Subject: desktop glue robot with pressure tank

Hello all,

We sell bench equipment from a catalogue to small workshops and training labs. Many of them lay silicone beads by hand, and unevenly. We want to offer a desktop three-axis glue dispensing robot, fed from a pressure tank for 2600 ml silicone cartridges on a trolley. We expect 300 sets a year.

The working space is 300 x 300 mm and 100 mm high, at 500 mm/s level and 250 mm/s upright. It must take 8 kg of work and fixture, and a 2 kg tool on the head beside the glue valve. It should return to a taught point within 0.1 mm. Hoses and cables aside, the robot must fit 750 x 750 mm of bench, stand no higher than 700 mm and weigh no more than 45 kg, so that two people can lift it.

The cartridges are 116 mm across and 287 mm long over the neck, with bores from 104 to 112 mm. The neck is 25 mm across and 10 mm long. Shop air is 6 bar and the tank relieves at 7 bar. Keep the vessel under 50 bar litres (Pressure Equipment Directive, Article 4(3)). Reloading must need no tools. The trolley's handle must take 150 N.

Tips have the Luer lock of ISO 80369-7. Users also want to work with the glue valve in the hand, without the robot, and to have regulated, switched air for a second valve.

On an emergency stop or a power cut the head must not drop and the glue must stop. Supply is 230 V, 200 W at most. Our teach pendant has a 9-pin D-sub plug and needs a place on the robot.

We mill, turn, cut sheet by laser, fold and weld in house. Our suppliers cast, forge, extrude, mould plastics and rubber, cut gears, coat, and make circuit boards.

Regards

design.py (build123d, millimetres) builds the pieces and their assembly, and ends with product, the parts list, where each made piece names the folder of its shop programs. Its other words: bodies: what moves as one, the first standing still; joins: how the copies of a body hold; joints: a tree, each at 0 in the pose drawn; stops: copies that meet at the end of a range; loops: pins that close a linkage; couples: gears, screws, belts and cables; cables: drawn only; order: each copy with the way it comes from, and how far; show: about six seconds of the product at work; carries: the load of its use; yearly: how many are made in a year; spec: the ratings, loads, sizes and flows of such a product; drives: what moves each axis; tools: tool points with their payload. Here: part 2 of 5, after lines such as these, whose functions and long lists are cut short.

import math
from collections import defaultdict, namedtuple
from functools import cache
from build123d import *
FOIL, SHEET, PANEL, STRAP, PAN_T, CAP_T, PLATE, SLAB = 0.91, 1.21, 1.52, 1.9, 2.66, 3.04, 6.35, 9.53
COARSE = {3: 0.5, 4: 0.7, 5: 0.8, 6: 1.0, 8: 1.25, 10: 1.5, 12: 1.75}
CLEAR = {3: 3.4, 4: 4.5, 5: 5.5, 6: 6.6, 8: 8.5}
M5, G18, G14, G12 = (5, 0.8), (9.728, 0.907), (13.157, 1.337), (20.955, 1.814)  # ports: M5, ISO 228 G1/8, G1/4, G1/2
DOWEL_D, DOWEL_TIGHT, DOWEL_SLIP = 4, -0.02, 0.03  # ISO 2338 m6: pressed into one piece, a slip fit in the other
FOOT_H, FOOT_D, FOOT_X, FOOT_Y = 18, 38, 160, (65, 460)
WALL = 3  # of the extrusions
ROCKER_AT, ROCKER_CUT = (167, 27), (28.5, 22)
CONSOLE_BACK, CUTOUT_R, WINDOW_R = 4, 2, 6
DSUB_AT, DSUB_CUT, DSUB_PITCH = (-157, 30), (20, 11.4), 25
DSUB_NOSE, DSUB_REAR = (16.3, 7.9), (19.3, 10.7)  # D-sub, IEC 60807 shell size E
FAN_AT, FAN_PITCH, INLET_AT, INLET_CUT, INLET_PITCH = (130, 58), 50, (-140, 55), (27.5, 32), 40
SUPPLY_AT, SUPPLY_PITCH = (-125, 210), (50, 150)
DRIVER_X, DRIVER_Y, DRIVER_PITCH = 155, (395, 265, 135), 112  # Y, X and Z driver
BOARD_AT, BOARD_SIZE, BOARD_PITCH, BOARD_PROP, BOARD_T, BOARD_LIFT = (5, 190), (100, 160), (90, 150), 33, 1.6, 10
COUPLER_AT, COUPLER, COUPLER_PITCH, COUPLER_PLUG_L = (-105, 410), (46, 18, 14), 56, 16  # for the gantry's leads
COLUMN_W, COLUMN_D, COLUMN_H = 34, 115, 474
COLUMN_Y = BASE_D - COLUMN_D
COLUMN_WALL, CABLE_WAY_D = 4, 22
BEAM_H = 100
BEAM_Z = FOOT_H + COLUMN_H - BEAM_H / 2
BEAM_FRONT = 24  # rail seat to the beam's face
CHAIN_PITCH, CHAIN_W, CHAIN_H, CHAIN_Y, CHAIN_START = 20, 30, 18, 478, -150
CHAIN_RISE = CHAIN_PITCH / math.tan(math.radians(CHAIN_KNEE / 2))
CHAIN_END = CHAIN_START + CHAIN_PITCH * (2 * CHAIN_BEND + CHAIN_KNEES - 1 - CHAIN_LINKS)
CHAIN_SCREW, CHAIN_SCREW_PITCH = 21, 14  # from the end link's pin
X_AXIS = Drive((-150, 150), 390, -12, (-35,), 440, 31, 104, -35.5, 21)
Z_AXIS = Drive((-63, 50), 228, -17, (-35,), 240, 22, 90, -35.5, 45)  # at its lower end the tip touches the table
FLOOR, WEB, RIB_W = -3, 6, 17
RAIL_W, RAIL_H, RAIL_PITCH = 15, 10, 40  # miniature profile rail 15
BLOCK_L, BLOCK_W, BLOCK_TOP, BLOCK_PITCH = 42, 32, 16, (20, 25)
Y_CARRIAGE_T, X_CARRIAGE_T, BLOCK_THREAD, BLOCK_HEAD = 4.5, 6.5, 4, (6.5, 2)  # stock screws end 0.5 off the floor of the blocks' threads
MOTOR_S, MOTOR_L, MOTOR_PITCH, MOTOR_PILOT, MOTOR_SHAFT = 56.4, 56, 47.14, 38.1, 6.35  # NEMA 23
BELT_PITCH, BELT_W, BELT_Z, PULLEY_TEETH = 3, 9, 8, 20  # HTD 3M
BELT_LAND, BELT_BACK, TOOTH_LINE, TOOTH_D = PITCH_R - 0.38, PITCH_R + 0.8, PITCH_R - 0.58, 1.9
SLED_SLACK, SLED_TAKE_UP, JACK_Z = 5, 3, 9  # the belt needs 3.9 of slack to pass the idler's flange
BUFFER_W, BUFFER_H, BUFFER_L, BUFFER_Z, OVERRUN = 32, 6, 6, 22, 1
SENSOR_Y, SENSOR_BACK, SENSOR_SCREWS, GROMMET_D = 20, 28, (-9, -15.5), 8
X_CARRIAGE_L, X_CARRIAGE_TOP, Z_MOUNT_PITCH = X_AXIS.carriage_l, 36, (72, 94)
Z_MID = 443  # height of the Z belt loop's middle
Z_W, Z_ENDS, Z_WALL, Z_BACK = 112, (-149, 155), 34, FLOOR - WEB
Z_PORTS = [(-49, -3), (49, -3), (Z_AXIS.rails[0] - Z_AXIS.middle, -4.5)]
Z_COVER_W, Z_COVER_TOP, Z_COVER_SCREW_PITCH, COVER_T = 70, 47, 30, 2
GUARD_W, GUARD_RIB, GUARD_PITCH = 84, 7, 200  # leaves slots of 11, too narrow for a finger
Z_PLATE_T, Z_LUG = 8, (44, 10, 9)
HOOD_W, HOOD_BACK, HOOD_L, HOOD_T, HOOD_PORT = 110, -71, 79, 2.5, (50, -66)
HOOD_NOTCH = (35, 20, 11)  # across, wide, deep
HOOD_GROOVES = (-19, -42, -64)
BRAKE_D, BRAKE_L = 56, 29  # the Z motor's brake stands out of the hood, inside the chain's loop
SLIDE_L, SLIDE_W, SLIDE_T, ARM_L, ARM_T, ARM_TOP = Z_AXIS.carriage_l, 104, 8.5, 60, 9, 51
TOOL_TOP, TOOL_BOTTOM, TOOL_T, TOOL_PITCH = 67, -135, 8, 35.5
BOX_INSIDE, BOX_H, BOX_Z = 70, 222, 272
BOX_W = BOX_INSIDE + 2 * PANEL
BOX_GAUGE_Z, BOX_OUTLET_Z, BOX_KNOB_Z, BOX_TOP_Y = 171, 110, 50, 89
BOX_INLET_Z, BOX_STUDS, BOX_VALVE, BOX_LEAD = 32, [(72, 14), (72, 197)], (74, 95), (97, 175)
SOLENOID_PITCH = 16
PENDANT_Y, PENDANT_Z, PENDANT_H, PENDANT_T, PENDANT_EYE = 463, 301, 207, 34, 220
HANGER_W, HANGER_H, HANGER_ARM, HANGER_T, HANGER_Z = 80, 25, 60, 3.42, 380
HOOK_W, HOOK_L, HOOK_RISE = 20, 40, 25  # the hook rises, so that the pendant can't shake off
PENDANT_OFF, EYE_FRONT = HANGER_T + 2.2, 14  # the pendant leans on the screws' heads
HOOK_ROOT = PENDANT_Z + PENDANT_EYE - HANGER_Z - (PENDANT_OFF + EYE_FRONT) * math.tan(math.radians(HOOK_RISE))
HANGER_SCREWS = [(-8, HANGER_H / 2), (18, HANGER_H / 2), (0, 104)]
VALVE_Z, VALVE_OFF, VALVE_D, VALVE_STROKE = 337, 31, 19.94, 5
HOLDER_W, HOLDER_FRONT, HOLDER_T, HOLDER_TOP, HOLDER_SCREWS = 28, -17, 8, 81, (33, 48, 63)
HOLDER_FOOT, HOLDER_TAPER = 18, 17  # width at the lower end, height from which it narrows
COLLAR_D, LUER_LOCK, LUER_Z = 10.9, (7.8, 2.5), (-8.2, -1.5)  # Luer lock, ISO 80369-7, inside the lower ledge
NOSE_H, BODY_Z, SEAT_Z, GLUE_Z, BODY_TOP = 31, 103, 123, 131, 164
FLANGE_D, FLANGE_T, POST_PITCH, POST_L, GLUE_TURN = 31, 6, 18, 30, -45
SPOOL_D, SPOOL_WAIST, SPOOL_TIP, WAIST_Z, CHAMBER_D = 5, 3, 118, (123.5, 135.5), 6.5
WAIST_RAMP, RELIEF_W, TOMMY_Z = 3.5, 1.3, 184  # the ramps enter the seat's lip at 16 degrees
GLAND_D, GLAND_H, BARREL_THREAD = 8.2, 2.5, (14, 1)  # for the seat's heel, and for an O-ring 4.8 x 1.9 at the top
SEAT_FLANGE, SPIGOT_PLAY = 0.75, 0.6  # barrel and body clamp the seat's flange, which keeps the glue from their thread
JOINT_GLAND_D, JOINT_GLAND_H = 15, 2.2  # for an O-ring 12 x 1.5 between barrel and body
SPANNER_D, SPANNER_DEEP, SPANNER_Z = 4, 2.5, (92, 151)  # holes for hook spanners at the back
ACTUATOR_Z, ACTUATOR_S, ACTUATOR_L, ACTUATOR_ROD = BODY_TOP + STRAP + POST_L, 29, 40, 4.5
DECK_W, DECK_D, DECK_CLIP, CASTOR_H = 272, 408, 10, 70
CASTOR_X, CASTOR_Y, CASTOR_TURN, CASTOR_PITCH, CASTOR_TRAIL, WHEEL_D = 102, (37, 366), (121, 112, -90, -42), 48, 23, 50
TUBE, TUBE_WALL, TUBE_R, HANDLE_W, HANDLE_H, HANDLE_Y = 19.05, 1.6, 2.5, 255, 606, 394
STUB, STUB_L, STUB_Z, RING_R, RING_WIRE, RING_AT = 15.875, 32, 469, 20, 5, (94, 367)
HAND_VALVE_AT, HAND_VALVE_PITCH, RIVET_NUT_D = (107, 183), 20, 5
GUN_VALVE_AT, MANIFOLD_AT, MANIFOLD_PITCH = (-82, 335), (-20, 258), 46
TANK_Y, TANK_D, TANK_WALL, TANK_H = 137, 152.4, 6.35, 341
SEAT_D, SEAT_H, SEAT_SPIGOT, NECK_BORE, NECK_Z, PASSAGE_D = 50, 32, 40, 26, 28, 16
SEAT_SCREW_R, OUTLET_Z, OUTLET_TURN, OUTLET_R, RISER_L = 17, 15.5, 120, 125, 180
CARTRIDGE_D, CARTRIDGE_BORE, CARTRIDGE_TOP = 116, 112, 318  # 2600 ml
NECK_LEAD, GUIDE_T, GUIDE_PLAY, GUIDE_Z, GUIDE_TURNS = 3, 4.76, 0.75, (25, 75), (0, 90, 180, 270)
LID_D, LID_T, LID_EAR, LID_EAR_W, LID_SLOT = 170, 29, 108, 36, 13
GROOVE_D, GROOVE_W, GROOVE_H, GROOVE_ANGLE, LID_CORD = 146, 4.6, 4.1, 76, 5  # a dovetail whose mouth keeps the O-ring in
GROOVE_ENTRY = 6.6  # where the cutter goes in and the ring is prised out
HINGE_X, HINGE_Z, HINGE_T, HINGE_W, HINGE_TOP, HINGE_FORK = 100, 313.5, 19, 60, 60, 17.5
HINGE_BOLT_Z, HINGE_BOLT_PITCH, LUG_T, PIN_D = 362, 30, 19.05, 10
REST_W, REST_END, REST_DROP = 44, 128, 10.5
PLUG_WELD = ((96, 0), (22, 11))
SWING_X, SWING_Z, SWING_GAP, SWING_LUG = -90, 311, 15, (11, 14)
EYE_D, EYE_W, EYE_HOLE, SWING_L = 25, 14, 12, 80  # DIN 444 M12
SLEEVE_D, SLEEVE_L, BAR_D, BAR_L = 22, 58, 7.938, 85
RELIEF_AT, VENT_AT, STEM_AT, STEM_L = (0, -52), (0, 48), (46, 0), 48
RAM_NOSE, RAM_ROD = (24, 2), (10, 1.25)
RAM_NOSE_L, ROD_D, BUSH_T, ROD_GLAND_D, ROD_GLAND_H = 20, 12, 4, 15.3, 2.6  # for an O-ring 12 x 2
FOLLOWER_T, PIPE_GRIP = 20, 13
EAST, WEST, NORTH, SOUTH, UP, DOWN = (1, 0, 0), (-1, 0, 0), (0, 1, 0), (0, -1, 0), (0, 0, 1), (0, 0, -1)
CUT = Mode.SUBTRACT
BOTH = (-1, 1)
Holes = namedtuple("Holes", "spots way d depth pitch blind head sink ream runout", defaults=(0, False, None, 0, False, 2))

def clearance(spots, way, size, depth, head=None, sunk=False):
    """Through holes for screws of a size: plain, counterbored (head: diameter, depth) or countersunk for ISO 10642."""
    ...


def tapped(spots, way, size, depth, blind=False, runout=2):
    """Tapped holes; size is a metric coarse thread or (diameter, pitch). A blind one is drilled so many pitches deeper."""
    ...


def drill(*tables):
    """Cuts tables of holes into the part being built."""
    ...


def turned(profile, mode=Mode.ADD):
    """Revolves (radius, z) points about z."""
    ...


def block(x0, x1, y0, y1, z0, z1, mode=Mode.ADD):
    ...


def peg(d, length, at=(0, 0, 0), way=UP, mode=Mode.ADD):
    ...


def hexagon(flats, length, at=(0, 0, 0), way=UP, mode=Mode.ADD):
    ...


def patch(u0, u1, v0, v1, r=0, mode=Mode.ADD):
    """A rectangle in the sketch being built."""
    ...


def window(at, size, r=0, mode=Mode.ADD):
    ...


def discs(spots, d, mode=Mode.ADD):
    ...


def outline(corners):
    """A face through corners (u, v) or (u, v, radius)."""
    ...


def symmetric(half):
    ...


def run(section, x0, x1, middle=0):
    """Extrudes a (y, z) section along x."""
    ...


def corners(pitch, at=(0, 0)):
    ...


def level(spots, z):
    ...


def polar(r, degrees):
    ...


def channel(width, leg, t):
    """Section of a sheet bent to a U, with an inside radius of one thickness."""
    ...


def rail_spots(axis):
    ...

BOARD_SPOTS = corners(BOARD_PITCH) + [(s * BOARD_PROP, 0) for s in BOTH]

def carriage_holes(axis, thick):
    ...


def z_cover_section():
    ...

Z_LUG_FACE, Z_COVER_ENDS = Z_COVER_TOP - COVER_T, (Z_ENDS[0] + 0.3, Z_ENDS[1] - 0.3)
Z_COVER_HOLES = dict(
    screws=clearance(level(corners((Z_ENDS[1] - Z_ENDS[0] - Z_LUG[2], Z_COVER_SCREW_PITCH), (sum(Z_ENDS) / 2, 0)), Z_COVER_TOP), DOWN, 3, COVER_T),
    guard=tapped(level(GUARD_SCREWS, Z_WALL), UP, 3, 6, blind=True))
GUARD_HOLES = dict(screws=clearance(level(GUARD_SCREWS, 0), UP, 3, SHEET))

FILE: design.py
def make_z_guard():
    with BuildPart() as part:
        with BuildSketch():
            patch(*Z_COVER_ENDS, -GUARD_W / 2, GUARD_W / 2, 2)
            for end in Z_ENDS:  # notches for the end plates' lugs
                window((end, 0), (2 * Z_LUG[2] + 2, Z_LUG[0] + 2), 1, CUT)
        extrude(amount=SHEET)
        drill(GUARD_HOLES)
    return part.part


def make_z_cover():
    with BuildPart() as part:
        run(z_cover_section(), *Z_COVER_ENDS)
        drill(Z_COVER_HOLES)
    return part.part


def z_plate_outline(back):
    return outline(symmetric([(Z_W / 2, back, 2), (Z_W / 2, Z_WALL, 4), (Z_COVER_W / 2, Z_WALL, 5), (Z_COVER_W / 2, Z_COVER_TOP, 3)]))


def z_plate_holes(hand):
    """The plate lies under z = 0 and its lug for the cover stands on it; hand is -1 for the top plate, which hangs upside down."""
    return dict(
        housing=clearance([(hand * u, v, -Z_PLATE_T) for u, v in Z_PORTS], UP, 4, Z_PLATE_T, sunk=True),
        cover=tapped([(s * Z_COVER_SCREW_PITCH / 2, Z_LUG_FACE, Z_LUG[2] / 2) for s in BOTH], SOUTH, 3, Z_LUG[1]))


BRACKET_W, BRACKET_Y, BRACKET_SCREW_Y, BRACKET_PITCH = 64, (-48, 17), -38, 40  # from the chain's middle
BRACKET_X = CHAIN_END - CHAIN_SCREW
Z_SEAT_Y = COLUMN_Y + BEAM_FRONT - X_CARRIAGE_TOP + Z_BACK
Z_BOTTOM_HOLES = dict(**z_plate_holes(1), jack=Holes([(-Z_AXIS.middle, FLOOR + JACK_Z, -Z_PLATE_T)], UP, 8, Z_PLATE_T))  # for the jack screw's key
Z_TOP_HOLES = dict(
    **z_plate_holes(-1),
    hood=clearance([(s * HOOD_PORT[0], HOOD_PORT[1], -Z_PLATE_T) for s in BOTH], UP, 4, Z_PLATE_T, sunk=True),
    bracket=tapped([(BRACKET_X + X_AXIS.pose + s * BRACKET_PITCH / 2, Z_SEAT_Y - CHAIN_Y - BRACKET_SCREW_Y, -Z_PLATE_T) for s in BOTH], UP, 3, Z_PLATE_T))


def z_plate(back, holes):
    with BuildPart() as part:
        extrude(z_plate_outline(back), amount=-Z_PLATE_T)
        block(-Z_LUG[0] / 2, Z_LUG[0] / 2, Z_LUG_FACE - Z_LUG[1], Z_LUG_FACE, 0, Z_LUG[2])
        drill(holes)
    return part.part


def make_z_bottom_plate():
    return z_plate(Z_BACK, Z_BOTTOM_HOLES)


def make_z_top_plate():
    return z_plate(HOOD_BACK, Z_TOP_HOLES)


def hood_section():
    half = HOOD_W / 2
    with BuildSketch() as section:
        add(outline(symmetric([(half, HOOD_BACK, 3), (half, Z_BACK - 0.3), (half - HOOD_T, Z_BACK - 0.3), (half - HOOD_T, HOOD_PORT[1] + 4),
                               (HOOD_PORT[0] - 4, HOOD_PORT[1] + 4, 3.9), (HOOD_PORT[0] - 4, HOOD_BACK + HOOD_T)])))
        discs([(s * HOOD_PORT[0], HOOD_PORT[1]) for s in BOTH], 4 - COARSE[4], CUT)
        for v in HOOD_GROOVES:
            discs([(s * (half + 0.9), v) for s in BOTH], 3, CUT)
    return section.sketch


HOOD_HOLES = {name: tapped([(x, s * HOOD_PORT[0], HOOD_PORT[1]) for s in BOTH], way, 4, 11) for name, x, way in (("top", 0, WEST), ("bottom", -HOOD_L, EAST))}
HOOD_BRAKE_AT, HOOD_BRAKE_D = (Z_AXIS.centres / 2 - Z_ENDS[1], -Z_AXIS.middle), BRAKE_D + 1.5


def make_motor_hood():
    across, wide, deep = HOOD_NOTCH
    with BuildPart() as part:
        run(hood_section(), -HOOD_L, 0)
        with BuildSketch(Plane.XY.offset(HOOD_BACK)):
            window((0, across), (2 * deep, wide), 4)
            discs([HOOD_BRAKE_AT], HOOD_BRAKE_D)
        extrude(amount=HOOD_T, mode=CUT)
        drill(HOOD_HOLES)
    return part.part


HOOD_FLOOR_HOLES = dict(screws=clearance([(s * HOOD_PORT[0], HOOD_PORT[1], 0) for s in BOTH], UP, 4, STRAP))


def make_hood_floor():
    with BuildPart() as part:
        with BuildSketch():
            patch(-HOOD_W / 2, HOOD_W / 2, HOOD_BACK, Z_BACK - 0.3, 2)
        extrude(amount=STRAP)
        drill(HOOD_FLOOR_HOLES)
    return part.part


BRACKET_HOLES = dict(
    plate=clearance([(s * BRACKET_PITCH / 2, BRACKET_SCREW_Y, STRAP) for s in BOTH], DOWN, 3, STRAP),
    chain=clearance([(0, s * CHAIN_SCREW_PITCH / 2, STRAP) for s in BOTH], DOWN, 3, STRAP))


def make_tow_bracket():
    with BuildPart() as part:
        with BuildSketch():
            patch(-BRACKET_W / 2, BRACKET_W / 2, *BRACKET_Y, 2)
        extrude(amount=STRAP)
        drill(BRACKET_HOLES)
    return part.part


Z_SLIDE_HOLES = dict(
    **carriage_holes(Z_AXIS, SLIDE_T),
    tool_plate=tapped(level(corners((TOOL_PITCH, SLIDE_W - ARM_T), (0, Z_AXIS.middle)), ARM_TOP), DOWN, 4, 10, blind=True))


def make_z_slide():
    with BuildPart() as part:
        with BuildSketch(Plane.XY.offset(BLOCK_TOP)):
            window((0, Z_AXIS.middle), (SLIDE_L, SLIDE_W), 2)
        extrude(amount=SLIDE_T)
        with BuildSketch(Plane.XY.offset(BLOCK_TOP)):
            for s in BOTH:
                window((0, Z_AXIS.middle + s * (SLIDE_W - ARM_T) / 2), (ARM_L, ARM_T))
        extrude(amount=ARM_TOP - BLOCK_TOP)
        drill(Z_SLIDE_HOLES)
    return part.part


SLIDE_Z = Z_MID + Z_AXIS.pose
TOOL_HOLES = dict(
    slide=clearance(level(corners((SLIDE_W - ARM_T, TOOL_PITCH)), TOOL_T), DOWN, 4, TOOL_T, head=(8, 4.5)),
    spare=clearance(level(corners((SLIDE_W - ARM_T, 3 * TOOL_PITCH)), TOOL_T), DOWN, 4, TOOL_T, head=(8, 4.5)),
    holder=tapped([(0, VALVE_Z + z - SLIDE_Z, TOOL_T) for z in HOLDER_SCREWS], DOWN, 4, TOOL_T),
    tools=tapped([(s * x, y, TOOL_T) for s in BOTH for x, y in ((34, 42), (34, 16), (32, -9), (34, -35), (32, -48), (34, -60), (18, -110), (18, -130), (31, -126))], DOWN, 4, TOOL_T))


def make_tool_plate():
    with BuildPart() as part:
        with BuildSketch():
            patch(-Z_W / 2, Z_W / 2, TOOL_BOTTOM, TOOL_TOP, 3)
        extrude(amount=TOOL_T)
        drill(TOOL_HOLES)
    return part.part


# ================================================================ dispensing valve
HOLDER_HOLES = dict(
    screws=clearance([(0, VALVE_OFF - HOLDER_T, z) for z in HOLDER_SCREWS], NORTH, 4, HOLDER_T, head=(8, 4.5)),
    body=Holes([(0, 0, HOLDER_TOP)], DOWN, 20, HOLDER_T, ream=True, sink=21),
    nose=Holes([(0, 0, 0)], DOWN, COLLAR_D + 0.1, HOLDER_T),
    upper_clamp=tapped([(0, HOLDER_FRONT, HOLDER_TOP - HOLDER_T / 2)], NORTH, 4, 8),
    lower_clamp=tapped([(0, HOLDER_FRONT, -HOLDER_T / 2)], NORTH, 4, 13))


def holder_outline():
    return outline(symmetric([(HOLDER_FOOT / 2, -HOLDER_T), (HOLDER_W / 2, HOLDER_TAPER), (HOLDER_W / 2, HOLDER_TOP)]))


def make_valve_holder():
    with BuildPart() as part:
        extrude(Plane.XZ.offset(-VALVE_OFF) * holder_outline(), amount=VALVE_OFF - HOLDER_FRONT, dir=SOUTH)
        block(-HOLDER_W, HOLDER_W, HOLDER_FRONT, VALVE_OFF - HOLDER_T, 0, HOLDER_TOP - HOLDER_T, CUT)
        drill(HOLDER_HOLES)
    return part.part


GUIDE_D, CHAMBER_TOP, SPIGOT_D, THREAD_TOP = 5.1, 142, 12.6, BODY_Z + 16.5
JOINT_GLAND = [(JOINT_GLAND_D / 2 + 0.3, BODY_Z), (JOINT_GLAND_D / 2, BODY_Z + 0.4), (JOINT_GLAND_D / 2, BODY_Z + JOINT_GLAND_H)]
BODY_HOLES = dict(
    glue=tapped([(*polar(VALVE_D / 2, GLUE_TURN), GLUE_Z)], (*polar(-1, GLUE_TURN), 0), G18, 7, blind=True),
    spanner=Holes([(0, VALVE_D / 2, SPANNER_Z[1])], SOUTH, SPANNER_D, SPANNER_DEEP, blind=True),
    posts=tapped(level(corners((POST_PITCH, POST_PITCH)), BODY_TOP), DOWN, 3, FLANGE_T))


def make_valve_body():
    r, under = VALVE_D / 2, BODY_TOP - FLANGE_T
    with BuildPart() as part:
        turned([(0, BODY_Z), (r - 0.4, BODY_Z), (r, BODY_Z + 0.4), (r, under), (FLANGE_D / 2, under), (FLANGE_D / 2, BODY_TOP), (0, BODY_TOP)])
        peg(BARREL_THREAD[0], THREAD_TOP + 1 - BODY_Z, (0, 0, BODY_Z), mode=CUT)
        peg(BARREL_THREAD[0] - BARREL_THREAD[1], SEAT_Z + SPIGOT_PLAY - BODY_Z, (0, 0, BODY_Z), mode=CUT)
        turned([(0, BODY_Z), *JOINT_GLAND, (0, BODY_Z + JOINT_GLAND_H)], CUT)
        drill(dict(chamber=Holes([(0, 0, SEAT_Z)], UP, CHAMBER_D, CHAMBER_TOP - SEAT_Z, blind=True)))
        peg(GUIDE_D, BODY_TOP - SEAT_Z, (0, 0, SEAT_Z), mode=CUT)
        peg(GLAND_D, GLAND_H, (0, 0, BODY_TOP), DOWN, CUT)
        drill(BODY_HOLES)
    return part.part


BARREL_CONE = (14, 7)
BARREL_HOLES = dict(
    nose=tapped([(0, 0, NOSE_H)], UP, G18, 9, blind=True),
    spanner=Holes([(0, VALVE_D / 2, SPANNER_Z[0])], SOUTH, SPANNER_D, SPANNER_DEEP, blind=True))


def make_valve_barrel():
    r, thread, spigot = VALVE_D / 2, BARREL_THREAD[0] / 2, SPIGOT_D / 2
    with BuildPart() as part:
        turned([(0, NOSE_H), (BARREL_CONE[0] / 2, NOSE_H), (r, NOSE_H + BARREL_CONE[1]), (r, BODY_Z), (spigot, BODY_Z), (spigot, BODY_Z + JOINT_GLAND_H),
                (thread, BODY_Z + JOINT_GLAND_H), (thread, THREAD_TOP - 0.7), (spigot, THREAD_TOP), (spigot, SEAT_Z), (0, SEAT_Z)])
        peg(CHAMBER_D, SEAT_Z, mode=CUT)
        peg(GLAND_D, GLAND_H, (0, 0, SEAT_Z), DOWN, CUT)
        drill(BARREL_HOLES)
    return part.part


SPOOL_TOP, SPOOL_STUD = ACTUATOR_Z - ACTUATOR_ROD, 7
SPOOL_HOLES = dict(tommy_bar=Holes([(0, SPOOL_D / 2, TOMMY_Z)], SOUTH, 2, SPOOL_D))


def make_valve_spool():
    """Pushed down, its waist opens the seat; as it rises, its head sucks the glue back from the tip."""
    r, waist = SPOOL_D / 2, SPOOL_WAIST / 2
    with BuildPart() as part:
        turned([(0, SPOOL_TIP), (r - 0.6, SPOOL_TIP), (r, SPOOL_TIP + 1.2), (r, WAIST_Z[0]), (waist, WAIST_Z[0] + WAIST_RAMP), (waist, WAIST_Z[1] - WAIST_RAMP), (r, WAIST_Z[1]),
                (r, SPOOL_TOP), (1.5, SPOOL_TOP), (1.5, SPOOL_TOP + RELIEF_W), (2, SPOOL_TOP + RELIEF_W), (2, SPOOL_TOP + SPOOL_STUD - 0.5), (1.5, SPOOL_TOP + SPOOL_STUD), (0, SPOOL_TOP + SPOOL_STUD)])
        drill(SPOOL_HOLES)
    return part.part


def make_seal_plate():
    with BuildPart() as part:
        with BuildSketch():
            Circle(FLANGE_D / 2 + 1)
            Circle(SPOOL_D / 2 + 0.25, mode=CUT)
            discs(corners((POST_PITCH, POST_PITCH)), CLEAR[3], CUT)
        extrude(amount=STRAP)
    return part.part


# ================================================================ air box and pendant hanger
# The air box has x forward and y up from its middle, and z outward from the column.
def on_box(y, z):
    return COLUMN_D / 2 - y, z - BOX_H / 2


BOX_TRAY_H, BOX_TRAY_LEG, BOX_COVER_LEG = BOX_H - 2 * PANEL - 1, BOX_W - PANEL - 0.5, BOX_W - 0.3
BOX_FRONT = [(BOX_GAUGE_Z, 41.4), (BOX_OUTLET_Z, 12.2), (BOX_KNOB_Z, 30.4)]
BOX_TRAY_HOLES = dict(
    studs=clearance([(*on_box(y, z), PANEL) for y, z in BOX_STUDS], DOWN, 4, PANEL),
    solenoid=clearance([(*on_box(BOX_VALVE[0], BOX_VALVE[1] + s * SOLENOID_PITCH / 2), PANEL) for s in BOTH], DOWN, 3, PANEL),
    lead=Holes([(*on_box(*BOX_LEAD), PANEL)], DOWN, GROMMET_D, PANEL),
    inlet=Holes([(*on_box(COLUMN_D, BOX_INLET_Z), BOX_W / 2)], EAST, 12.2, PANEL),
    **{f"front_{z}": Holes([(*on_box(0, z), BOX_W / 2)], WEST, d, PANEL) for z, d in BOX_FRONT})


def make_air_box_tray():
    with BuildPart() as part:
        extrude(Plane.XZ * channel(COLUMN_D, BOX_TRAY_LEG, PANEL), amount=BOX_TRAY_H / 2, both=True)
        drill(BOX_TRAY_HOLES)
    return part.part


BOX_COVER_HOLES = dict(
    screws=clearance([(on_box(y, z)[0], -on_box(y, z)[1], 0) for y, z in BOX_STUDS], UP, 4, PANEL),
    outlet=Holes([(COLUMN_D / 2 - BOX_TOP_Y, -BOX_H / 2, BOX_W / 2)], NORTH, 12.2, PANEL))


def make_air_box_cover():
    with BuildPart() as part:
        run(channel(BOX_H, BOX_COVER_LEG, PANEL), -COLUMN_D / 2, COLUMN_D / 2)
        drill(BOX_COVER_HOLES)
    return part.part


HANGER_HOLES = dict(screws=clearance(level(HANGER_SCREWS, HANGER_T), DOWN, 4, HANGER_T))


def make_pendant_hanger():
    t = HANGER_T
    tip, under = Vector(HOOK_ROOT, 0) + polar(HOOK_L, 90 - HOOK_RISE), Vector(polar(t, 180 - HOOK_RISE))
    throat = HOOK_ROOT - t * math.tan(math.radians(45 - HOOK_RISE / 2))
    with BuildPart() as part:
        extrude(Plane.XZ * channel(HANGER_W + 2 * t, HANGER_ARM, t), amount=HANGER_H, dir=NORTH)
        run(outline([(HANGER_H, 0), (HOOK_ROOT, 0, 2 * t), (tip.X, tip.Y), (tip.X + under.X, tip.Y + under.Y), (throat, t, t), (HANGER_H, t)]), -HOOK_W / 2, HOOK_W / 2)
        drill(HANGER_HOLES)
    return part.part


# ================================================================ trolley
CASTOR_SPOTS = [(s * CASTOR_X, y) for y in CASTOR_Y for s in BOTH]
SEAT_SCREWS = [polar(SEAT_SCREW_R, OUTLET_TURN + a) for a in (90, 180, 270)]
DECK_HOLES = dict(
    castors=tapped([(x, y, 0) for at in CASTOR_SPOTS for x, y in corners((CASTOR_PITCH, CASTOR_PITCH), at)], UP, 5, 6.3, blind=True, runout=1.6),
    tank=clearance([(x, TANK_Y + y, 0) for x, y in SEAT_SCREWS], UP, 6, SLAB),
    solenoid=tapped([(GUN_VALVE_AT[0] + s * SOLENOID_PITCH / 2, GUN_VALVE_AT[1], 0) for s in BOTH], UP, 3, SLAB),
    manifold=tapped([(MANIFOLD_AT[0], MANIFOLD_AT[1] + s * MANIFOLD_PITCH / 2, 0) for s in BOTH], UP, 3, SLAB))


def make_trolley_deck():
    with BuildPart() as part:
        with BuildSketch() as plate:
            patch(-DECK_W / 2, DECK_W / 2, 0, DECK_D)
            chamfer(plate.vertices(), DECK_CLIP)
        extrude(amount=SLAB)
        drill(DECK_HOLES)
    return part.part


UPRIGHT_X = (HANDLE_W - TUBE) / 2
VENT_HOLE = dict(vent=Holes([(0, TUBE / 2, 30)], SOUTH, 3, TUBE_WALL))  # lets the air out in welding
UPRIGHT_HOLES = dict(**VENT_HOLE, rivet_nuts=Holes([(0, -TUBE / 2, HAND_VALVE_AT[1] + s * HAND_VALVE_PITCH / 2) for s in BOTH], NORTH, RIVET_NUT_D, TUBE_WALL))


def mitred_tube(length, side_view, *holes):
    """Square tube along z, trimmed to its outline in x and z."""
    with BuildPart() as part:
        with BuildSketch():
            RectangleRounded(TUBE, TUBE, TUBE_R)
            RectangleRounded(TUBE - 2 * TUBE_WALL, TUBE - 2 * TUBE_WALL, TUBE_R - TUBE_WALL, mode=CUT)
        extrude(amount=length)
        extrude(Plane.XZ * outline(side_view), amount=TUBE, both=True, mode=Mode.INTERSECT)
        drill(*holes)
    return part.part


def upright(hand):
    mid = HANDLE_H - TUBE / 2
    return mitred_tube(HANDLE_H + 1, [(-TUBE, 0), (TUBE, 0), (TUBE, mid + hand * TUBE), (-TUBE, mid - hand * TUBE)], UPRIGHT_HOLES)


def make_right_upright():
    return upright(1)


def make_left_upright():
    return upright(-1)


def make_top_tube():
    near, far = TUBE / 2, HANDLE_W - TUBE / 2
    return mitred_tube(HANDLE_W, [(-TUBE, near + TUBE), (TUBE, near - TUBE), (TUBE, far + TUBE), (-TUBE, far - TUBE)])


def make_ring_stub():
    with BuildPart() as part:
        Box(STUB_L, STUB, STUB)
    return part.part


RING_ARC = 355  # the ends of the rod leave a gap


def make_gun_ring():
    with BuildPart() as part:
        with BuildSketch(Plane.XZ):
            discs([(RING_R, 0)], RING_WIRE)
        revolve(axis=Axis.Z, revolution_arc=RING_ARC)
    return part.part


# ================================================================ pressure tank
OUTLET_IN = (*polar(-1, OUTLET_TURN), 0)
SHELL_HOLES = dict(outlet=Holes([(*polar(TANK_D / 2, OUTLET_TURN), OUTLET_Z)], OUTLET_IN, 23, TANK_WALL + 2))


def make_tank_shell():
    with BuildPart() as part:
        with BuildSketch():
            Circle(TANK_D / 2)
            Circle(TANK_D / 2 - TANK_WALL, mode=CUT)
        extrude(amount=TANK_H)
        drill(SHELL_HOLES)
    return part.part


def make_tank_floor():
    with BuildPart() as part:
        with BuildSketch():
            Circle(TANK_D / 2 - TANK_WALL - 0.15)
            Circle(SEAT_SPIGOT / 2 + 0.15, mode=CUT)
        extrude(amount=SLAB)
    return part.part


def make_cartridge_guide():
    """Four of these ribs centre the cartridge before its neck reaches the seat; x is the tank's radius."""
    inner, outer, (straight, top) = CARTRIDGE_D / 2 + GUIDE_PLAY, TANK_D / 2 - TANK_WALL - 0.5, GUIDE_Z
    with BuildPart() as part:
        extrude(outline([(inner, 0), (outer, 0), (outer, top), (outer - 2, top), (inner, straight)]), amount=GUIDE_T)
    return part.part


PASSAGE_Z = 11
SEAT_HOLES = dict(
    outlet=tapped([(*polar(SEAT_D / 2, OUTLET_TURN), OUTLET_Z)], OUTLET_IN, G12, 16, blind=True),
    deck=tapped(level(SEAT_SCREWS, 0), UP, 6, 13, blind=True))


def make_cartridge_seat():
    top = SEAT_H + SLAB
    with BuildPart() as part:
        turned([(0, 0), (SEAT_D / 2, 0), (SEAT_D / 2, SEAT_H), (SEAT_SPIGOT / 2, SEAT_H), (SEAT_SPIGOT / 2, top - 0.5), (SEAT_SPIGOT / 2 - 0.5, top),
                (NECK_BORE / 2 + NECK_LEAD, top), (NECK_BORE / 2, top - NECK_LEAD), (NECK_BORE / 2, NECK_Z), (0, NECK_Z)])
        drill(dict(passage=Holes([(0, 0, NECK_Z)], DOWN, PASSAGE_D, NECK_Z - PASSAGE_Z, blind=True)), SEAT_HOLES)
    return part.part


HINGE_FACE = HINGE_X - HINGE_T / 2
BUSH_BORE, BUSH_FLOOR = RAM_NOSE[0] - RAM_NOSE[1], RAM_NOSE_L + BUSH_T + 0.3
LID_HOLES = dict(
    ram=tapped([(0, 0, LID_T)], DOWN, RAM_NOSE, RAM_NOSE_L + 1),
    rod=Holes([(0, 0, LID_T)], DOWN, ROD_D + 0.5, LID_T),
    ports=tapped(level([RELIEF_AT, VENT_AT, STEM_AT], LID_T), DOWN, G14, LID_T),
    hinge=tapped([(HINGE_FACE, s * HINGE_BOLT_PITCH / 2, HINGE_BOLT_Z - TANK_H) for s in BOTH], WEST, 8, 17, blind=True))


def lid_slot():
    with BuildSketch() as shape:
        SlotCenterPoint((-LID_EAR, 0), (SWING_X, 0), LID_SLOT)
    return shape.sketch


def lid_outline(slot=True):
    with BuildSketch() as shape:
        Circle(LID_D / 2)
        patch(-LID_EAR, 0, -LID_EAR_W / 2, LID_EAR_W / 2, 5)
        patch(0, HINGE_FACE, -HINGE_W / 2, HINGE_W / 2, 1)
        fillet([v for v in shape.vertices() if abs(math.hypot(v.X, v.Y) - LID_D / 2) < 0.01], 8)
        if slot:
            add(lid_slot(), mode=CUT)
    return shape.sketch


GROOVE_FLOOR = GROOVE_W + 2 * GROOVE_H / math.tan(math.radians(GROOVE_ANGLE))
ENTRY_X = (GROOVE_D + GROOVE_W - GROOVE_ENTRY) / 2 - 0.1  # it breaks only the inner wall


def make_tank_lid():
    with BuildPart() as part:
        extrude(lid_outline(), amount=LID_T)
        turned([((GROOVE_D + s * wide) / 2, z) for s, wide, z in ((-1, GROOVE_W, 0), (1, GROOVE_W, 0), (1, GROOVE_FLOOR, GROOVE_H), (-1, GROOVE_FLOOR, GROOVE_H))], CUT)
        peg(GROOVE_ENTRY, GROOVE_H, (ENTRY_X, 0, 0), mode=CUT)
        peg(BUSH_BORE, BUSH_FLOOR, (0, 0, LID_T), DOWN, CUT)
        peg(ROD_GLAND_D, BUSH_FLOOR + ROD_GLAND_H, (0, 0, LID_T), DOWN, CUT)
        drill(LID_HOLES)
    return part.part


BUSH_D, BUSH_HOLE = BUSH_BORE - 0.2, ROD_D + 0.1


def make_rod_bush():  # backs the rod seal against the cylinder's nose
    with BuildPart() as part:
        peg(BUSH_D, BUSH_T)
        chamfer(part.edges().sort_by(Axis.Z)[0], 0.5)
        peg(BUSH_HOLE, BUSH_T, mode=CUT)
    return part.part


FORK_W = LUG_T + 1  # with room for the powder coat
HINGE_BLOCK_HOLES = dict(
    pin=Holes([(0, -HINGE_W / 2, 0)], NORTH, PIN_D, HINGE_W),
    bolts=clearance([(HINGE_T / 2, s * HINGE_BOLT_PITCH / 2, HINGE_BOLT_Z - HINGE_Z) for s in BOTH], WEST, 8, HINGE_T),
    levellers=tapped([(0, s * HINGE_BOLT_PITCH / 2, HINGE_TOP) for s in BOTH], DOWN, 4, 8))


def hinge_block_outline():
    with BuildSketch() as shape:
        Circle(HINGE_T / 2)
        patch(-HINGE_T / 2, HINGE_T / 2, 0, HINGE_TOP)
    return shape.sketch


def make_hinge_block():
    with BuildPart() as part:
        extrude(Plane.XZ * hinge_block_outline(), amount=HINGE_W / 2, both=True)
        block(-HINGE_T, HINGE_T, -FORK_W / 2, FORK_W / 2, -HINGE_T, HINGE_FORK, CUT)
        drill(HINGE_BLOCK_HOLES)
    return part.part


HINGE_LUG_HOLES = dict(pin=Holes([(0, 0, LUG_T)], DOWN, PIN_D, LUG_T))


def make_hinge_lug():
    root = TANK_D / 2 - HINGE_X
    with BuildPart() as part:
        extrude(outline([(root, -REST_DROP), (11, -REST_DROP), (11, 11, 8), (root, 11)]), amount=LUG_T)
        drill(HINGE_LUG_HOLES)
    return part.part


def make_lid_rest():
    """The open lid's hinge block lies on this plate. The lug is welded to it from below through the slot, so no bead lies where the block turns."""
    with BuildPart() as part:
        with BuildSketch():
            patch(0, REST_END, -REST_W / 2, REST_W / 2, 3)
            Circle(TANK_D / 2 + 0.1, mode=CUT)
            window(*PLUG_WELD, 5, CUT)
        extrude(amount=PLATE)
    return part.part


SWING_LUG_HOLES = dict(pin=Holes([(0, 0, SLAB)], DOWN, EYE_HOLE + 0.2, SLAB))

def make_swing_lug():
    out, half = SWING_LUG
    root = -SWING_X - math.sqrt((TANK_D / 2) ** 2 - (SWING_GAP / 2) ** 2)
    with BuildPart() as part:
        extrude(outline([(root, -half - 2), (root, half - 2), (-out, half - 2, 6), (-out, -half - 2, 9)]), amount=SLAB)
        drill(SWING_LUG_HOLES)
    return part.part


PIN_HEAD, PIN_PLAY, PIN_FLOAT, CLIP_GROOVE, PIN_TAIL = (15, 3), 0.12, 0.8, (8, 1.3), 4  # groove for DIN 6799 8
HINGE_GRIP, SWING_GRIP = HINGE_W + PIN_FLOAT, SWING_GAP + 2 * SLAB + PIN_FLOAT


def headed_pin(hole, grip):
    """Each pin carries about 6 kN when the relief valve lifts."""
    r, head, groove = (hole - PIN_PLAY) / 2, PIN_HEAD[0] / 2, CLIP_GROOVE[0] / 2
    with BuildPart() as part:
        turned([(0, -PIN_HEAD[1]), (head, -PIN_HEAD[1]), (head, 0), (r, 0), (r, grip), (groove, grip), (groove, grip + CLIP_GROOVE[1]),
                (r, grip + CLIP_GROOVE[1]), (r, grip + PIN_TAIL - 0.8), (r - 0.8, grip + PIN_TAIL), (0, grip + PIN_TAIL)])
    return part.part


def make_hinge_pin():
    return headed_pin(PIN_D, HINGE_GRIP)


def make_swing_pin():
    return headed_pin(EYE_HOLE, SWING_GRIP)


SLEEVE_HOLES = dict(thread=tapped([(0, 0, 0)], UP, 12, 30, blind=True))


def make_clamp_nut():
    with BuildPart() as part:
        peg(SLEEVE_D, SLEEVE_L)
        chamfer(part.edges().sort_by(Axis.Z)[0], 0.5)
        drill(SLEEVE_HOLES)
    return part.part


def make_clamp_bar():
    with BuildPart() as part:
        Cylinder(BAR_D / 2, BAR_L)
        chamfer(part.edges().filter_by(GeomType.CIRCLE), 1)
    return part.part


FOLLOWER_D, FOLLOWER_HUB, FOLLOWER_RIM, FOLLOWER_LEAD = 100, 36, 14, 4  # it pushes the piston of cartridges from 104 bore


def make_follower():
    r = FOLLOWER_D / 2
    with BuildPart() as part:
        turned([(0, 0), (r - FOLLOWER_LEAD, 0), (r, FOLLOWER_LEAD), (r, FOLLOWER_RIM), (FOLLOWER_HUB / 2, FOLLOWER_RIM), (FOLLOWER_HUB / 2, FOLLOWER_T), (0, FOLLOWER_T)])
        peg(RAM_ROD[0], FOLLOWER_T, mode=CUT)
    return part.part


# ================================================================ motion board
BOARD_HOLES = dict(screws=Holes(level(BOARD_SPOTS, BOARD_T), DOWN, 3.2, BOARD_T))
BOARD_PLUGS = {  # middles of the sockets
    "supply": (-28, 72), "Y power": (-11, 72), "X power": (6, 72), "Z power": (23, 72),
    "Y step": (44, 20), "X step": (44, 0), "Z step": (44, -20), "fan": (44, 52), "trigger": (44, 38), "brake": (44, -38),
    "Y home": (-44, 20), "X home": (-44, 4), "Z home": (-44, -12), "air": (-44, 36), "pendant": (-44, -45),
    "button 1": (-22, -74), "button 2": (-8, -74), "stop": (8, -74), "button 3": (22, -74)}


def make_motion_board():
    with BuildPart() as part:
        with BuildSketch():
            Rectangle(*BOARD_SIZE)
        extrude(amount=BOARD_T)
        drill(BOARD_HOLES)
    return part.part


# ================================================================ standard parts
CAP_HEAD = {3: (5.5, 2.5), 4: (7, 3), 5: (8.5, 4), 6: (10, 5)}  # diameter, key
BUTTON_HEAD = {3: (5.7, 1.65, 2), 4: (7.6, 2.2, 2.5), 5: (9.5, 2.75, 3)}  # diameter, height, key


def shank(d, length):
    return [(0, -length), (0.38 * d, -length), (d / 2, 0.12 * d - length)]


@cache
def make_cap_screw(d, length):
    head, key = CAP_HEAD[d]
    with BuildPart() as part:
        turned([*shank(d, length), (d / 2, 0), (head / 2, 0), (head / 2, 0.9 * d), (0.45 * head, d), (0, d)])
        hexagon(key, 0.55 * d, (0, 0, d), DOWN, CUT)
    return part.part


@cache
def make_button_screw(d, length):
    head, high, key = BUTTON_HEAD[d]
    with BuildPart() as part:
        turned([*shank(d, length), (d / 2, 0), (head / 2, 0), (head / 2, 0.15 * high), (0.42 * head, 0.55 * high), (0.22 * head, high), (0, high)])
        hexagon(key, 0.6 * high, (0, 0, high), DOWN, CUT)
    return part.part


@cache
def make_sunk_screw(d, length):
    with BuildPart() as part:
        turned([*shank(d, length), (d / 2, -0.62 * d), (1.12 * d, 0), (0, 0)])
        hexagon(BUTTON_HEAD[d][2], 0.44 * d, way=DOWN, mode=CUT)
    return part.part


@cache
def make_hex_bolt(d, length, flats, high):
    with BuildPart() as part:
        turned([*shank(d, length), (d / 2, 0), (0, 0)])
        hexagon(flats, high)
    return part.part


@cache
def make_nut(d, flats, high):
    with BuildPart() as part:
        hexagon(flats, high)
        peg(d, high, mode=CUT)
    return part.part


def make_lock_nut():
    with BuildPart() as part:
        hexagon(8, 4.7)
        turned([(0, 4.7), (3.75, 4.7), (3.2, 6.2), (0, 6.2)])
        peg(5, 6.2, mode=CUT)
    return part.part


RIVET_NUT_HEAD, RIVET_NUT_THREAD = 0.8, (-3.2, -6.9)


def make_rivet_nut():
    """As set, with its collar behind the tube's wall."""
    r, (start, end) = RIVET_NUT_D / 2, RIVET_NUT_THREAD
    with BuildPart() as part:
        turned([(1.85, RIVET_NUT_HEAD), (4, RIVET_NUT_HEAD), (4, 0), (r, 0), (r, -TUBE_WALL), (3.4, -TUBE_WALL), (3.4, -2.8), (r, -2.8), (r, end), (1.5, end), (1.5, start), (1.85, start)])
    return part.part


@cache
def make_ring(bore, outside, high):
    with BuildPart() as part:
        peg(outside, high)
        peg(bore, high, mode=CUT)
    return part.part


def make_o_ring(bore, cord):
    with BuildPart() as part:
        Torus((bore + cord) / 2, cord / 2)
    return part.part


def make_dowel(length):
    with BuildPart() as part:
        peg(DOWEL_D, length)
        chamfer(part.edges().filter_by(GeomType.CIRCLE), 0.4)
    return part.part


def make_e_clip():
    with BuildPart() as part:
        with BuildSketch():
            Circle(8)
            Circle(4, mode=CUT)
            patch(0, 9, -3.3, 3.3, mode=CUT)
        extrude(amount=1)
    return part.part


def make_standoff(d, flats, length, stud):
    with BuildPart() as part:
        hexagon(flats, length)
        peg(d, stud, way=DOWN)
        peg(d, 8, (0, 0, length), DOWN, CUT)
    return part.part


def make_eye_bolt():
    with BuildPart() as part:
        peg(EYE_D, EYE_W, (0, -EYE_W / 2, 0), NORTH)
        turned([(0, 0), (6, 0), (6, SWING_L - 1), (5, SWING_L), (0, SWING_L)])
        peg(EYE_HOLE, EYE_W, (0, -EYE_W / 2, 0), NORTH, CUT)
    return part.part


def make_slot_nut():
    with BuildPart() as part:
        block(-9, 9, -7, 7, -5, 0)
        block(-9, 9, -3.9, 3.9, 0, 1.5)
        peg(6, 7, (0, 0, -5), mode=CUT)
    return part.part


def make_hole_plug(d):
    r = d / 2
    with BuildPart() as part:
        turned([(0, 1.2), (r + 0.8, 1.2), (r + 1.7, 0), (r - 0.05, 0), (r - 0.05, -COLUMN_WALL - 0.2), (r + 0.35, -COLUMN_WALL - 0.2), (r - 0.4, -6.8), (r - 1, -6.8), (r - 1, 0), (0, 0)])
        block(-d, d, -0.8, 0.8, -7, 0, CUT)
        block(-0.8, 0.8, -d, d, -7, 0, CUT)
    return part.part


def make_grommet(hole, length):
    r = hole / 2
    with BuildPart() as part:
        turned([(r - 1, 1), (r + 1.5, 1), (r + 1.5, 0), (r, 0), (r, 1 - length), (r - 0.5, -length), (r - 1, -length)])
    return part.part


FOOT_SEAT = 9.5


def make_foot():
    with BuildPart() as part:
        turned([(2.7, 0), (FOOT_D / 2, 0), (FOOT_D / 2 - 3, -FOOT_H), (7, -FOOT_H), (7, -FOOT_SEAT), (2.7, -FOOT_SEAT)])
    return part.part


# ================================================================ bought drive parts
def rail_section(play=0):
    w, waist = RAIL_W / 2 + play, 6.3 + play
    return outline(symmetric([(w, 0), (w, 4.5), (waist, 5.8), (waist, 6.8), (w, 8), (w, RAIL_H + play)]))


def rail_holes(axis):
    return dict(screws=Holes([(x, 0, RAIL_H) for x, y in rail_spots(axis) if y == axis.rails[0]], DOWN, 3.5, RAIL_H, head=(6, 4.5)))


def make_rail(axis):
    with BuildPart() as part:
        run(rail_section(), -axis.rail_l / 2, axis.rail_l / 2)
        drill(rail_holes(axis))
    return part.part


BLOCK_HOLES = dict(screws=tapped(level(corners(BLOCK_PITCH), BLOCK_TOP), DOWN, 3, BLOCK_THREAD))


@cache
def make_rail_block():
    with BuildPart() as part:
        block(-13.4, 13.4, -BLOCK_W / 2, BLOCK_W / 2, 4, BLOCK_TOP)
        block(-BLOCK_L / 2, BLOCK_L / 2, 0.5 - BLOCK_W / 2, BLOCK_W / 2 - 0.5, 4, BLOCK_TOP - 0.6)  # return caps and wipers
        extrude(Plane.YZ * rail_section(0.05), amount=BLOCK_L, both=True, mode=CUT)
        drill(BLOCK_HOLES)
    return part.part


MOTOR_FLANGE, MOTOR_SOCKET_Z = 5, -48
MOTOR_HOLES = dict(screws=Holes(level(corners((MOTOR_PITCH, MOTOR_PITCH)), -MOTOR_FLANGE), UP, 5.1, MOTOR_FLANGE))


def make_motor_stator():
    with BuildPart() as part:
        with BuildSketch() as square:
            Rectangle(MOTOR_S, MOTOR_S)
            chamfer(square.vertices(), 3)
        extrude(amount=-MOTOR_L)
        with BuildSketch(Plane.XY.offset(-MOTOR_FLANGE)):
            with GridLocations(MOTOR_PITCH + 10, MOTOR_PITCH + 10, 2, 2):
                RectangleRounded(19.6, 19.6, 4.8)
        extrude(amount=-MOTOR_L, mode=CUT)
        peg(MOTOR_PILOT, 1.6)
        block(-8, 8, -MOTOR_S / 2 - 6, 0, MOTOR_SOCKET_Z - 4, MOTOR_SOCKET_Z + 4)  # keyed four-pole socket
        peg(MOTOR_SHAFT + 0.06, 54, (0, 0, 2), DOWN, CUT)
        peg(30.4, 32.2, (0, 0, -9.9), DOWN, CUT)
        drill(MOTOR_HOLES)
    return part.part


BRAKE_LEAD = (14, 0, -MOTOR_L - BRAKE_L - 4)


def make_brake_motor_stator():
    """Springs close the brake: 1 N m holds 105 N at the belt, against 33 N of slide, valve and payload."""
    stator, (x, _, z) = make_motor_stator(), BRAKE_LEAD
    with BuildPart() as part:
        add(stator)
        peg(BRAKE_D, BRAKE_L, (0, 0, -MOTOR_L), DOWN)
        block(x - 3, x + 3, -4, 4, z, z + 4)  # keyed two-pole socket
    return part.part


def make_motor_rotor():
    with BuildPart() as part:
        peg(MOTOR_SHAFT, 72, (0, 0, -51))
        peg(30, 32, (0, 0, -10), DOWN)
        block(MOTOR_SHAFT / 2 - 0.5, MOTOR_SHAFT, -4, 4, 4, 21, CUT)
    return part.part


PULLEY_SCREW_Z, PULLEY_HUB = -10, 16
PULLEY_HOLES = dict(
    flat=tapped([(PULLEY_HUB / 2, 0, PULLEY_SCREW_Z)], WEST, 3, 6),
    round=tapped([(0, PULLEY_HUB / 2, PULLEY_SCREW_Z)], SOUTH, 3, 6))


def make_pulley():
    """z = 0 is the middle of the teeth."""
    with BuildPart() as part:
        with BuildSketch():
            Circle(BELT_LAND)
            with PolarLocations(TOOTH_LINE, PULLEY_TEETH, 180 / PULLEY_TEETH):
                Circle(1, mode=CUT)
        extrude(amount=5.15, both=True)
        for s in BOTH:
            peg(22, 1.2, (0, 0, s * 5.15), (0, 0, s))
        peg(PULLEY_HUB, 7.5, (0, 0, -6.35), DOWN)
        peg(MOTOR_SHAFT, 30, (0, 0, -15), mode=CUT)
        drill(PULLEY_HOLES)
    return part.part


def make_set_screw(length):
    with BuildPart() as part:
        turned([*shank(3, length), (1.5, 0), (0, 0)])
        hexagon(1.5, 1.5, way=DOWN, mode=CUT)
    return part.part


def make_belt(centres):
    straight = [((k + 0.5) * BELT_PITCH - centres / 2, s * TOOTH_LINE) for s in BOTH for k in range(centres // BELT_PITCH)]
    wrapped = [polar(TOOTH_LINE, (k + 0.5) * 360 / PULLEY_TEETH) for k in range(PULLEY_TEETH)]
    with BuildPart() as part:
        with BuildSketch(mode=Mode.PRIVATE) as inside:
            SlotCenterToCenter(centres, 2 * BELT_LAND)
            discs(straight + [(x + math.copysign(centres / 2, x), y) for x, y in wrapped], TOOTH_D, CUT)
        with BuildSketch():
            SlotCenterToCenter(centres, 2 * BELT_BACK)
            add(inside.sketch, mode=CUT)
        extrude(amount=BELT_W / 2, both=True)
    return part.part


SENSOR_HOLES = dict(screws=Holes([(x, 0, 3) for x in SENSOR_SCREWS], DOWN, 3.2, 3))


def make_home_sensor():
    with BuildPart() as part:
        block(-19.5, 0, -5, 5, 0, 3)
        block(-4, 4, -5, 5, 0, 12)
        block(-4, 4, -2, 2, 4.5, 12, CUT)
        drill(SENSOR_HOLES)
    return part.part


def make_buffer():
    with BuildPart() as part:
        Box(BUFFER_W, BUFFER_H, BUFFER_L, align=(Align.CENTER, Align.CENTER, Align.MIN))
        fillet(part.edges().filter_by(Axis.X).group_by(Axis.Z)[-1], 0.5)
    return part.part


def chain_eyes(reach):
    """Outer cheeks with the holes, round the origin."""
    for s in BOTH:
        with_cheek = (0, s * CHAIN_W / 2, 0), (0, -s, 0)
        peg(CHAIN_H - 0.6, 1.4, *with_cheek)
        block(0, reach, s * CHAIN_W / 2, s * (CHAIN_W / 2 - 1.4), 0.3 - CHAIN_H / 2, CHAIN_H / 2 - 0.3)
        peg(5.2, 1.4, *with_cheek, CUT)


def chain_pins(x, reach):
    """Inner cheeks with the pins, round x."""
    for s in BOTH:
        inner = s * (CHAIN_W / 2 - 3)
        peg(CHAIN_H - 0.6, 1.4, (x, inner, 0), (0, s, 0))
        block(x - reach, x, inner, inner + s * 1.4, 0.3 - CHAIN_H / 2, CHAIN_H / 2 - 0.3)
        peg(5, 3, (x, inner, 0), (0, s, 0))


def chain_frame(x0, x1, top=CHAIN_H / 2):
    """Both side walls with the cross bars above and below."""
    block(x0, x1, -CHAIN_W / 2, CHAIN_W / 2, -CHAIN_H / 2, top)
    block(x0, x1, 3 - CHAIN_W / 2, CHAIN_W / 2 - 3, 1.5 - CHAIN_H / 2, CHAIN_H / 2 - 1.5, CUT)


def make_chain_link():
    mid = CHAIN_PITCH / 2
    with BuildPart() as part:
        chain_frame(mid - 0.7, mid + 0.7)
        chain_eyes(mid)
        chain_pins(CHAIN_PITCH, mid)
        for s in BOTH:
            block(mid - 4, mid + 4, 3.2 - CHAIN_W / 2, CHAIN_W / 2 - 3.2, s * CHAIN_H / 2, s * (CHAIN_H / 2 - 1.5))
    return part.part


CHAIN_FOOT_HOLES = dict(screws=clearance([(-CHAIN_SCREW, s * CHAIN_SCREW_PITCH / 2, 1.5 - CHAIN_H / 2) for s in BOTH], DOWN, 3, 1.5))


def make_chain_foot():
    with BuildPart() as part:
        chain_frame(-28, -9.3)
        block(-28, -15, 3 - CHAIN_W / 2, CHAIN_W / 2 - 3, 0, CHAIN_H, CUT)
        chain_pins(0, CHAIN_PITCH / 2)
        drill(CHAIN_FOOT_HOLES)
    return part.part


CHAIN_Z = BEAM_Z + (BEAM_H + CHAIN_H) / 2
Z_TOP = Z_MID + Z_ENDS[1] + Z_PLATE_T
CHAIN_PAD = Z_TOP - CHAIN_Z - CHAIN_RISE
CHAIN_HEAD_HOLES = dict(screws=tapped([(CHAIN_SCREW, s * CHAIN_SCREW_PITCH / 2, CHAIN_PAD) for s in BOTH], DOWN, 3, 8))


def make_chain_head():
    with BuildPart() as part:
        chain_frame(9.3, 14)
        chain_frame(14, 28, CHAIN_PAD)
        chain_eyes(CHAIN_PITCH / 2)
        drill(CHAIN_HEAD_HOLES)
    return part.part


# ================================================================ bought electrics
def make_push_button():
    with BuildPart() as part:
        turned([(0, -34), (6, -34), (6, -30), (8.5, -30), (8.5, -16), (9.5, -16), (9.5, 0), (11, 0), (11, 0.8), (9.5, 2), (7.6, 2), (7.6, 1), (7.2, 1), (7.2, 2.3), (0, 2.3)])
    return part.part


def make_stop_button():
    with BuildPart() as part:
        turned([(0, -32), (7.5, -32), (7.5, -12), (8, -12), (8, 0), (10, 0), (10, 4), (8, 4), (8, 7), (15, 9), (15, 18), (0, 20)])
        fillet(part.edges().filter_by(GeomType.CIRCLE).sort_by(Axis.Z)[-1], 3)
        for a in range(0, 360, 20):  # flutes for the twist that resets it
            peg(2, 12, (*polar(15.4, a + 10), 7), mode=CUT)
    return part.part


def make_rocker_frame():
    w, h = ROCKER_CUT
    with BuildPart() as part:
        block(-15.5, 15.5, -12.5, 12.5, 0, 2.2)
        with BuildSketch():
            RectangleRounded(w - 0.2, h - 0.2, CUTOUT_R)
        extrude(amount=-17)
        for s in BOTH:
            block(s * (w / 2 - 1), s * (w / 2 + 0.4), -4, 4, -WALL - 0.05, -WALL - 1.5)  # snap barbs on spring arms
            block(s * (w / 2 - 1.1), s * (w / 2 - 2.1), -5, 5, -0.5, -15, CUT)
            for x in (0, 9):
                block(x - 0.4, x + 0.4, s * 2.4, s * 8.6, -26, -17)
        block(-11, 11, -9, 9, 0, 2.2, CUT)
    return part.part


def make_rocker():
    with BuildPart() as part:
        extrude(Plane.XZ * outline([(-10.8, 0), (10.8, 0), (10.8, 6), (0, 3.6), (-10.8, 3)]), amount=8.8, both=True)
    return part.part


def make_pendant_socket():
    with BuildPart() as part:
        block(-15.5, 15.5, -6.2, 6.2, 0, 1)
        for shell, length in ((DSUB_NOSE, 6), (DSUB_REAR, -4.5), (DSUB_NOSE, -9)):
            with BuildSketch():
                RectangleRounded(*shell, 2.5)
            extrude(amount=length)
        for s in BOTH:
            x = s * DSUB_PITCH / 2
            hexagon(5, 5, (x, 0, 1))
            peg(3, 5, (x, 0, 0), DOWN)
            peg(3, 4.5, (x, 0, 6), DOWN, CUT)
    return part.part


PLUG_L = 46


def make_pendant_plug():
    with BuildPart() as part:
        extrude(Plane.XZ * outline(symmetric([(16.5, 0), (16.5, 16, 2), (9, 20, 2), (8, 32, 2)])), amount=7.5, both=True)
        peg(8, PLUG_L)
        for z in (34, 38, 42):
            peg(10, 2, (0, 0, z))
        for s in BOTH:
            peg(3, 3.5, (s * DSUB_PITCH / 2, 0, 0), DOWN)
            peg(5.5, 30, (s * DSUB_PITCH / 2, 0, 0))
    return part.part


def pendant_outline():
    return outline(symmetric([(35, 0, 10), (35, 95, 60), (49, 140, 60), (47, PENDANT_H, 10)]))


def make_pendant_back():
    with BuildPart() as part:
        extrude(pendant_outline(), amount=6)
        chamfer(part.edges().group_by(Axis.Z)[0], 3)
    return part.part


def make_pendant_bumper():
    with BuildPart() as part:
        with BuildSketch(Plane.XY.offset(6)):
            add(outline(symmetric([(37, PENDANT_H - 5), (34, PENDANT_EYE + 8, 10)])))
            add(outline(symmetric([(28, PENDANT_H - 5), (26, PENDANT_EYE, 5)])), mode=CUT)
            add(pendant_outline())
        extrude(amount=EYE_FRONT - 6)
    return part.part


PENDANT_HOLES = dict(plug=tapped([(s * DSUB_PITCH / 2, 0, 19) for s in BOTH], NORTH, 3, 4.5))
SCREEN, KEYPAD = (-32, 32, 137, 191), (-30, 30, 26, 128)


def make_pendant_case():
    with BuildPart() as part:
        extrude(Plane.XY.offset(EYE_FRONT) * pendant_outline(), amount=PENDANT_T - EYE_FRONT)
        fillet(part.edges().group_by(Axis.Z)[-1], 4)
        block(*SCREEN, PENDANT_T - 3, PENDANT_T, CUT)
        block(*KEYPAD, PENDANT_T - 1, PENDANT_T, CUT)
        drill(PENDANT_HOLES)
    return part.part


def make_pendant_screen():
    with BuildPart() as part:
        block(*SCREEN, PENDANT_T - 3, PENDANT_T - 1.5)
    return part.part


def make_pendant_keys():
    with BuildPart() as part:
        with BuildSketch(Plane.XY.offset(PENDANT_T - 1)):
            with Locations((0, 69)), GridLocations(14.5, 14, 4, 6):
                RectangleRounded(12, 11, 1.5)
            for x, wide in ((-21.5, 12), (0, 24), (21.5, 12)):
                window((x, 120), (wide, 10), 1.5)
        extrude(amount=2)
    return part.part


SUPPLY_HOLES = dict(screws=tapped(level(corners(SUPPLY_PITCH), 0), UP, 4, 4.5))


def make_power_supply():
    with BuildPart() as part:
        block(-57.5, 57.5, -107.5, 90.5, 0, 30)
        block(-57.5, 57.5, 90.5, 107.5, 0, 6)
        block(-44, 44, 92, 106, 6, 18)  # terminal strip under its guard
        with BuildSketch(Plane.XY.offset(30)):
            with GridLocations(50, 16, 2, 10):
                SlotOverall(40, 5)
        extrude(amount=-1, mode=CUT)
        drill(SUPPLY_HOLES)
    return part.part


DRIVER_HOLES = dict(screws=clearance([(0, s * DRIVER_PITCH / 2, 3) for s in BOTH], DOWN, 4, 3))


def make_stepper_driver():
    with BuildPart() as part:
        block(-37.5, 37.5, -59, 59, 0, 3)
        block(-37.5, 37.5, -50, 50, 3, 34)
        for y0, y1 in ((-44, -20), (8, 42)):  # plug-in terminals: signals; supply and motor
            block(-47, -37.5, y0, y1, 14, 26)
        for x in range(-4, 34, 6):
            block(x, x + 3, -50, 50, 28, 34, CUT)
        drill(DRIVER_HOLES)
    return part.part


FAN_T = 25


def make_fan():
    with BuildPart() as part:
        with BuildSketch():
            RectangleRounded(60, 60, 4)
            Circle(28.5, mode=CUT)
            discs(corners((FAN_PITCH, FAN_PITCH)), 4.4, CUT)
        extrude(amount=FAN_T)
        block(-29, 29, -1.5, 1.5, 0, 2)
        peg(25, FAN_T - 2)
        with Locations((0, 0, 13)), PolarLocations(19, 7):
            Box(16, 16, 1, rotation=(50, 0, 0))
    return part.part


def make_mains_inlet():
    with BuildPart() as part:
        with BuildSketch():
            RectangleRounded(31, 36, 2)
            SlotOverall(50, 12)
            discs([(s * INLET_PITCH / 2, 0) for s in BOTH], CLEAR[3], CUT)
        extrude(amount=3)
        with BuildSketch():
            RectangleRounded(INLET_CUT[0] - 0.4, INLET_CUT[1] - 0.4, 2)
        extrude(amount=-24)
        extrude(Plane.XY.offset(3) * outline(symmetric([(12, -3), (12, 8), (7, 13)])), amount=-17, mode=CUT)
        for x, y in ((-7, 3), (0, 7), (7, 3)):
            block(x - 1, x + 1, y - 2, y + 2, -30, 0)
        block(-10, 10, -14, -7, 3, 4)  # fuse drawer
    return part.part


def make_earth_tag():
    with BuildPart() as part:
        with BuildSketch():
            Circle(4)
            patch(0, 15, -2, 2)
            Circle(2.15, mode=CUT)
        extrude(amount=0.8)
    return part.part


def make_trigger_connector():
    with BuildPart() as part:
        turned([(0, -14), (5, -14), (5, -9), (6, -9), (6, 0), (7.5, 0), (7.5, 12), (6, 12), (6, 28), (4, 32), (0, 32)])
    return part.part


COUPLER_HOLES = dict(screws=clearance([(s * COUPLER_PITCH / 2, 0, 3) for s in BOTH], DOWN, 3, 3))


def make_gantry_socket():
    w, t, h = COUPLER
    with BuildPart() as part:
        block(-w / 2, w / 2, -t / 2, t / 2, 0, h)
        block(-COUPLER_PITCH / 2 - 4, COUPLER_PITCH / 2 + 4, -4, 4, 0, 3)
        drill(COUPLER_HOLES)
    return part.part


def make_gantry_plug():
    w, t, h = COUPLER
    with BuildPart() as part:
        block(1 - w / 2, w / 2 - 1, t / 2, t / 2 + COUPLER_PLUG_L, 1, h)
        block(-4, 4, 0, t / 2 + COUPLER_PLUG_L, h, h + 2)  # latch
    return part.part
